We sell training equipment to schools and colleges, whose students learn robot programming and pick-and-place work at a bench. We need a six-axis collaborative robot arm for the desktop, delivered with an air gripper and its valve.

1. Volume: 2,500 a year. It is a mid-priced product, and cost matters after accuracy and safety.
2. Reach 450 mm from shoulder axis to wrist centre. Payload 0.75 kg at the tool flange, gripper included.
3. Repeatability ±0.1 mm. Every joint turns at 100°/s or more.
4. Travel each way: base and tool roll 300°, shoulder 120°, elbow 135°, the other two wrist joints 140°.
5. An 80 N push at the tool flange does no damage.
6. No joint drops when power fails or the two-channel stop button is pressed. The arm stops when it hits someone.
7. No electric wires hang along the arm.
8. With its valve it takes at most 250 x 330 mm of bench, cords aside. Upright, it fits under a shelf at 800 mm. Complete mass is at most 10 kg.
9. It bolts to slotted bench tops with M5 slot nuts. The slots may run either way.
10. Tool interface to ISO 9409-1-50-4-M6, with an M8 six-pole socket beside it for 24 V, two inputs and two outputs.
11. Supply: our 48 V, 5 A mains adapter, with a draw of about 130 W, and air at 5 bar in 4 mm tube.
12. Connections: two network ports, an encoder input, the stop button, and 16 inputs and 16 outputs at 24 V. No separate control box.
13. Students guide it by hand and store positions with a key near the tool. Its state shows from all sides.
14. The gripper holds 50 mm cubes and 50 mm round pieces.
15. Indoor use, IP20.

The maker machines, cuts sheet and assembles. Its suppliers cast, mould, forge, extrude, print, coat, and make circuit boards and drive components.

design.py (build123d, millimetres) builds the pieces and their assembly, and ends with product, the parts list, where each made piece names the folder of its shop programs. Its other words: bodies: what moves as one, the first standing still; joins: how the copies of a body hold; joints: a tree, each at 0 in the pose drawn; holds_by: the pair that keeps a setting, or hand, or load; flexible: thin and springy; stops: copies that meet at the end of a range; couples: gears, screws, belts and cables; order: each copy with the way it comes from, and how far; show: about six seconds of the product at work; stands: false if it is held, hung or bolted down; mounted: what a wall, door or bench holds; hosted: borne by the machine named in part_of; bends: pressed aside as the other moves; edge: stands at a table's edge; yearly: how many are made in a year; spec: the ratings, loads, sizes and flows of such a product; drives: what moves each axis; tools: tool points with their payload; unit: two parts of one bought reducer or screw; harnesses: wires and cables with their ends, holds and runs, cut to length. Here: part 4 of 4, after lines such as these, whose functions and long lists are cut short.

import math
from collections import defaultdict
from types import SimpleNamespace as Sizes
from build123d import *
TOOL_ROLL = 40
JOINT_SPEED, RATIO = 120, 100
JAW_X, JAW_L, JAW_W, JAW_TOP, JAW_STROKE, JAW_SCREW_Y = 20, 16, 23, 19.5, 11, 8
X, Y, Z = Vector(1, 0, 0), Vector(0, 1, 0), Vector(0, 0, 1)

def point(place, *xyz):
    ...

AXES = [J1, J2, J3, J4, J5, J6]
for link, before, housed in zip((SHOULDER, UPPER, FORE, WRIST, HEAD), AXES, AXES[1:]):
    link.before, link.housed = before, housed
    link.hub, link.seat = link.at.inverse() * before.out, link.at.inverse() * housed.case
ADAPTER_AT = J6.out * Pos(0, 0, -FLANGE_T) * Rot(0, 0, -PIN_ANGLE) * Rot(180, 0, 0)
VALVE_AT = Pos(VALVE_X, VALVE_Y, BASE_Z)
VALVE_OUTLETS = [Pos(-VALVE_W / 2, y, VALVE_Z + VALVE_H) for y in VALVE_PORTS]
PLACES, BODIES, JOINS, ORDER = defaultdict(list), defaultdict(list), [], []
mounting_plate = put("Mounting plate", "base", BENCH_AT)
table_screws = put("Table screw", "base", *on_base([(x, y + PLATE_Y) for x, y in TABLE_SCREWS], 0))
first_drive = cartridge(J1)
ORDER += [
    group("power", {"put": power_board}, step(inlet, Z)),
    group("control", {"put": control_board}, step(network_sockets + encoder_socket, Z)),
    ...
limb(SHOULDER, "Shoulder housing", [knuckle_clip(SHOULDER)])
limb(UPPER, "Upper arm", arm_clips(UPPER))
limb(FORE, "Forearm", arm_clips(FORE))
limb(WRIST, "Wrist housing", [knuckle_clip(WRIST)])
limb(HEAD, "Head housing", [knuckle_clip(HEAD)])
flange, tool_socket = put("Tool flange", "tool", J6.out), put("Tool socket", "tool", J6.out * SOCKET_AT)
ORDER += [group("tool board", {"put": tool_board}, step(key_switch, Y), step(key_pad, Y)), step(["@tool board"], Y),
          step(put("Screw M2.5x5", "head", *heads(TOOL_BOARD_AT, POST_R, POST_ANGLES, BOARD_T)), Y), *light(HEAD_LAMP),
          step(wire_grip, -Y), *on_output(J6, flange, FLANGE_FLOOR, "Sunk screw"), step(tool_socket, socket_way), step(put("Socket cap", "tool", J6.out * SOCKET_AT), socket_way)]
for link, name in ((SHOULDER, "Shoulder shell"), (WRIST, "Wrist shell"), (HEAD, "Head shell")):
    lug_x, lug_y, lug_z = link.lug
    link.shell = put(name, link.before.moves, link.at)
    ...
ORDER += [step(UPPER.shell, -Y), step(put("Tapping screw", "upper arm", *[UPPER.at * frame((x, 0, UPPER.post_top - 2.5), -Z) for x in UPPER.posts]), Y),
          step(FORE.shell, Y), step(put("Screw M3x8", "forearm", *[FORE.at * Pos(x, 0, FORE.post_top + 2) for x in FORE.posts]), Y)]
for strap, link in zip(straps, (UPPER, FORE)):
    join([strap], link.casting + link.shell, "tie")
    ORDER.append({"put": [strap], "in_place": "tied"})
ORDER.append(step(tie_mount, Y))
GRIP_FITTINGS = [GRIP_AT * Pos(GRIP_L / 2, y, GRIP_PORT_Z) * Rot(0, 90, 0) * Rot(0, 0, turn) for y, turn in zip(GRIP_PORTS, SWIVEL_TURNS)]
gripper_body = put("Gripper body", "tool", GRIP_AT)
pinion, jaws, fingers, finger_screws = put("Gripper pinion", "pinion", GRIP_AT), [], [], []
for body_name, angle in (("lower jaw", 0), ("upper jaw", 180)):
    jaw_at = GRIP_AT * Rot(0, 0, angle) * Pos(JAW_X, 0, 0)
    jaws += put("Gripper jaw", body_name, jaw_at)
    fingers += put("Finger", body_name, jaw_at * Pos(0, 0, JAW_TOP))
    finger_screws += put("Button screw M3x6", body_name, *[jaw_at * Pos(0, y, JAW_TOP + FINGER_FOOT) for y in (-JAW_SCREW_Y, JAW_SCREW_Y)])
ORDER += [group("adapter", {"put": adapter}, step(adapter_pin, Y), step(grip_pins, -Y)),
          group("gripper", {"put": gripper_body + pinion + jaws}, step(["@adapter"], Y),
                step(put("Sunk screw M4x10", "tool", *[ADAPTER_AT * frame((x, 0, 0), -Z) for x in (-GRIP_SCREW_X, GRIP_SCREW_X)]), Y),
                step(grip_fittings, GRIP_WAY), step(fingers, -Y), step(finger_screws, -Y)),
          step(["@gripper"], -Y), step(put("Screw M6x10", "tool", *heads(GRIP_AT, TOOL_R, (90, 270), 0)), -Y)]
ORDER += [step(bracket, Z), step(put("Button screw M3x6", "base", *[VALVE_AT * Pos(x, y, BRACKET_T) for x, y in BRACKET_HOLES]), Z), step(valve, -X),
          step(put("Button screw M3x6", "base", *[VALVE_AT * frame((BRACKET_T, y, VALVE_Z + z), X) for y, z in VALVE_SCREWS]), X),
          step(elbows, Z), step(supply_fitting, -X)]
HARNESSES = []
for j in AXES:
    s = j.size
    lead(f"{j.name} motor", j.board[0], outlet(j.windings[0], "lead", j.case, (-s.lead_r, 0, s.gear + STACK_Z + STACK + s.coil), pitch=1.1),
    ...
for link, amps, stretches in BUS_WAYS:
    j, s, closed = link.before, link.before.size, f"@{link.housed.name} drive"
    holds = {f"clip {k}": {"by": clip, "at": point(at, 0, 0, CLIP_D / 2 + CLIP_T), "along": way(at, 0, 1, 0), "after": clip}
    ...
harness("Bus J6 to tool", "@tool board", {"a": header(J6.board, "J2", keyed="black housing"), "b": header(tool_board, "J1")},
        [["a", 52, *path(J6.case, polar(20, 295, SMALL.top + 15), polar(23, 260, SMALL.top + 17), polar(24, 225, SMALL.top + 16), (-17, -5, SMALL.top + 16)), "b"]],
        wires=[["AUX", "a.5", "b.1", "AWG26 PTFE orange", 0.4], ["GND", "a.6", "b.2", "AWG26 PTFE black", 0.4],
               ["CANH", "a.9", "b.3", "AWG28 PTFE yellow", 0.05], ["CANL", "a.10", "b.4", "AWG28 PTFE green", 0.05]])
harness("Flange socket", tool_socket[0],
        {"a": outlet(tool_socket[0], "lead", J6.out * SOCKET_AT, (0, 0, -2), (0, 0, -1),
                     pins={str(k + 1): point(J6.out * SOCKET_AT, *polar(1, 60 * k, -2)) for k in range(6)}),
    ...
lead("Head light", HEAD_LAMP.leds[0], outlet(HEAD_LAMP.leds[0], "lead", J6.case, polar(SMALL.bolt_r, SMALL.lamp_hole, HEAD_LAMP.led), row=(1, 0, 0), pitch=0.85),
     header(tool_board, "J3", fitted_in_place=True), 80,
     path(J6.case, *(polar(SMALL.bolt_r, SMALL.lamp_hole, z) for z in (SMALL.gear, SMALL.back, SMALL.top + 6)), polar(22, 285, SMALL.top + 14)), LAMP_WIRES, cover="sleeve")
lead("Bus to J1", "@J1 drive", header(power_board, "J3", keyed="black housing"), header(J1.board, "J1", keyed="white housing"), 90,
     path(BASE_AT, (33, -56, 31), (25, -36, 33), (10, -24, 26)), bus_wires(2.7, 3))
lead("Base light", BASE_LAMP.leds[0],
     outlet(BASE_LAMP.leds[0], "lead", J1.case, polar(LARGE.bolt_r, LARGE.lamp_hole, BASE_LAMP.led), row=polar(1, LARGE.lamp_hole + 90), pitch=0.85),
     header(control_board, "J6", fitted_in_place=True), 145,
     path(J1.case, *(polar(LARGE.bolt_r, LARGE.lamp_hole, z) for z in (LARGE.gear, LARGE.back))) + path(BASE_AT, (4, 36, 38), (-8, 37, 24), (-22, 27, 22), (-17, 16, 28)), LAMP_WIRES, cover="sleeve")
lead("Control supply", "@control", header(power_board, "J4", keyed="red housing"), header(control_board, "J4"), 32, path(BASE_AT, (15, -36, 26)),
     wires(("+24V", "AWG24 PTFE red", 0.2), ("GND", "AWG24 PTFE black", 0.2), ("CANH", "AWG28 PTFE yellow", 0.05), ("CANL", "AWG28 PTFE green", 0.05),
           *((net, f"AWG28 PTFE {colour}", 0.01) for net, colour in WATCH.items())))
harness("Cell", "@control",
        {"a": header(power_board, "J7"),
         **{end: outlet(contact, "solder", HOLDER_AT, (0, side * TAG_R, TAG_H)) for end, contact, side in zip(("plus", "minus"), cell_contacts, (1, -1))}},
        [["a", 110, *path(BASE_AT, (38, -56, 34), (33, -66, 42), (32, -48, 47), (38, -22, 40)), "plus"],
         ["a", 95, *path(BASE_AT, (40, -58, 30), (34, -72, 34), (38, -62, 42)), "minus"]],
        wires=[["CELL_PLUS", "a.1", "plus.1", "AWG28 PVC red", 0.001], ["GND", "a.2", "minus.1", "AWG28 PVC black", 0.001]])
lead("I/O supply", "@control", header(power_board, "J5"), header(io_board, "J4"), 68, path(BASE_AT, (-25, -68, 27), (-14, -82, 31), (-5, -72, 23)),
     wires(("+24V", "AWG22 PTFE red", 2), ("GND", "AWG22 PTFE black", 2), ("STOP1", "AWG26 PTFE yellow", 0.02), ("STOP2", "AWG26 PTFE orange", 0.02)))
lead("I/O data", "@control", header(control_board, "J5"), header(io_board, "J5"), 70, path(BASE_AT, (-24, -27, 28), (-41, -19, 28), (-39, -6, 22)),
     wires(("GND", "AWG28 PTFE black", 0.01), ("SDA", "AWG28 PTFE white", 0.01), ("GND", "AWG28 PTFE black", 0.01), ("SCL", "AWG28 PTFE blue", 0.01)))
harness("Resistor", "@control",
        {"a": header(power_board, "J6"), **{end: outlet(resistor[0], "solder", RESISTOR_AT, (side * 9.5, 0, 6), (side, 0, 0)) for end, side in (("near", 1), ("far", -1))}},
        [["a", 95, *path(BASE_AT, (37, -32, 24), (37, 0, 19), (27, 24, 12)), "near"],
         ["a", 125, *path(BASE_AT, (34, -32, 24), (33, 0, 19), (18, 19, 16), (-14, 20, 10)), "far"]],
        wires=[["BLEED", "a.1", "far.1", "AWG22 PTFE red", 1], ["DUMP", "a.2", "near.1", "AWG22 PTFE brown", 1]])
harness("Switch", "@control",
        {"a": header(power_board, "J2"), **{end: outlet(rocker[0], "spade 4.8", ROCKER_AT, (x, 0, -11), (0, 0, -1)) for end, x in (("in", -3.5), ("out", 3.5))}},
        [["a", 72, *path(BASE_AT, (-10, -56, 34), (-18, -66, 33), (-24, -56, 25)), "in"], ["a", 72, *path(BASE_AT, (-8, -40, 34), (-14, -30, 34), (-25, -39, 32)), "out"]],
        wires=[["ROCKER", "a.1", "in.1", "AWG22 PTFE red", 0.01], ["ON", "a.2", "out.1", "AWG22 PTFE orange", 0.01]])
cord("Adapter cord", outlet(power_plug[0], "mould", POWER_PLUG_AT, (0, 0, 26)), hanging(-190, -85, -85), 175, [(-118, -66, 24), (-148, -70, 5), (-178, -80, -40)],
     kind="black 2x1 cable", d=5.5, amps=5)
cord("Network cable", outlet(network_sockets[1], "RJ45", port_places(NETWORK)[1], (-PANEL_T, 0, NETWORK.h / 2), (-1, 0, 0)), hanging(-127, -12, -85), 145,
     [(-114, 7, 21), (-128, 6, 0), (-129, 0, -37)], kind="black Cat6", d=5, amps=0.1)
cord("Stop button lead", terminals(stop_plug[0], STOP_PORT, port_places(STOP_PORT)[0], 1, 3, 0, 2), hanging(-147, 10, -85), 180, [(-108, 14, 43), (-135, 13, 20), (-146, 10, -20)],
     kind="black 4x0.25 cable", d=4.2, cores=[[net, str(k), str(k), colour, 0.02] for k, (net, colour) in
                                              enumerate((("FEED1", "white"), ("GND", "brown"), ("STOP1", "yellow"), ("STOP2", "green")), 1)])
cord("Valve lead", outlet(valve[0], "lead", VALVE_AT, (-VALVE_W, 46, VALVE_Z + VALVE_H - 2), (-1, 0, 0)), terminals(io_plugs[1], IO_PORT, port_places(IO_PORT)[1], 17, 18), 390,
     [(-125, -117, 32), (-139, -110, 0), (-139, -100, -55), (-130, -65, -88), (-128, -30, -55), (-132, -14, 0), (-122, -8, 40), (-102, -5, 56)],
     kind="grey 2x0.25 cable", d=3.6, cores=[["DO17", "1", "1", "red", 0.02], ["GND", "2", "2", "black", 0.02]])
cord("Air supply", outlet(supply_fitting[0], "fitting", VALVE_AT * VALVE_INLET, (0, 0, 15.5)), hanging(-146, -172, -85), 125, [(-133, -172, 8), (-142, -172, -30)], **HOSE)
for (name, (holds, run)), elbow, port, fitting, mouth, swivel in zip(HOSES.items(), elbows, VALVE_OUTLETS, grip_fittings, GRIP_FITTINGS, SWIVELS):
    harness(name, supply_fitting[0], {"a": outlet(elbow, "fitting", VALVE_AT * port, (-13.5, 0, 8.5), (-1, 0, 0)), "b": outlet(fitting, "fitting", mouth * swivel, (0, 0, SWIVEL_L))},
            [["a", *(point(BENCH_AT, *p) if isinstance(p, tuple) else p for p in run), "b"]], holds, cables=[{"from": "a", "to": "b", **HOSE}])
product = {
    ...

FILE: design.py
    # J4 to J6 have no brake: the friction of the gear and its two seals holds them, and in a stop their shorted windings as well
    "drives": [*({"joint": j.name, "by": j.stator + j.rotor, "rated": j.size.rated, "peak": j.size.peak, "speed": JOINT_SPEED, "brake": bool(j.brake)} for j in AXES),
               {"joint": "grip", "by": gripper_body + jaws[:1], "rated": 48, "peak": 65, "speed": 100}],
    "tools": [{"on": flange[0], "at": ADAPTER_AT.position, "payload_kg": 0.75}],
    "harnesses": HARNESSES,
    "order": ORDER,
    "show": [{"move": {"J1": 20, "J2": -30, "J3": 70, "J4": 10, "J5": 90, "J6": TOOL_ROLL}, "seconds": 1.5},
             {"move": {"J2": -62, "J3": 85, "J4": 57}, "seconds": 0.7},
             {"move": {"grip": JAW_STROKE}, "seconds": 0.3},
             {"move": {"J2": -30, "J3": 70, "J4": 10}, "seconds": 0.7},
             {"move": {"J1": -35, "J6": -50}, "seconds": 1.2},
             {"move": {"J2": -62, "J3": 85, "J4": 57}, "seconds": 0.7},
             {"move": {"grip": 0}, "seconds": 0.3},
             {"move": {j.name: 0 for j in AXES}, "seconds": 1.5}],
    "stands": False,
    # Table screws go into the slot nuts of the user's bench, and are listed as hosted
    "mounted": mounting_plate + table_screws,
    "edge": [-1, 0, 118],
    "spec": {"grams": 8650, "volts": 48, "watts": 130, "ip": 20, "mates": [[flange[0], "PCD 50"]],
             "loads": [{"on": flange[0], "newtons": 80, "way": X, "at": ADAPTER_AT.position}, *({"joint": j.name, "newton_metres": j.size.peak} for j in AXES),
                       {"joint": "grip", "newtons": 65}],
             "flows": [{"of": "air", "bar": 5, "in": point(VALVE_AT * port, 0, 0, -3), "out": point(mouth, 0, 0, -3), "bore": 2}
                       for port, mouth in zip(VALVE_OUTLETS, GRIP_FITTINGS)]},
}
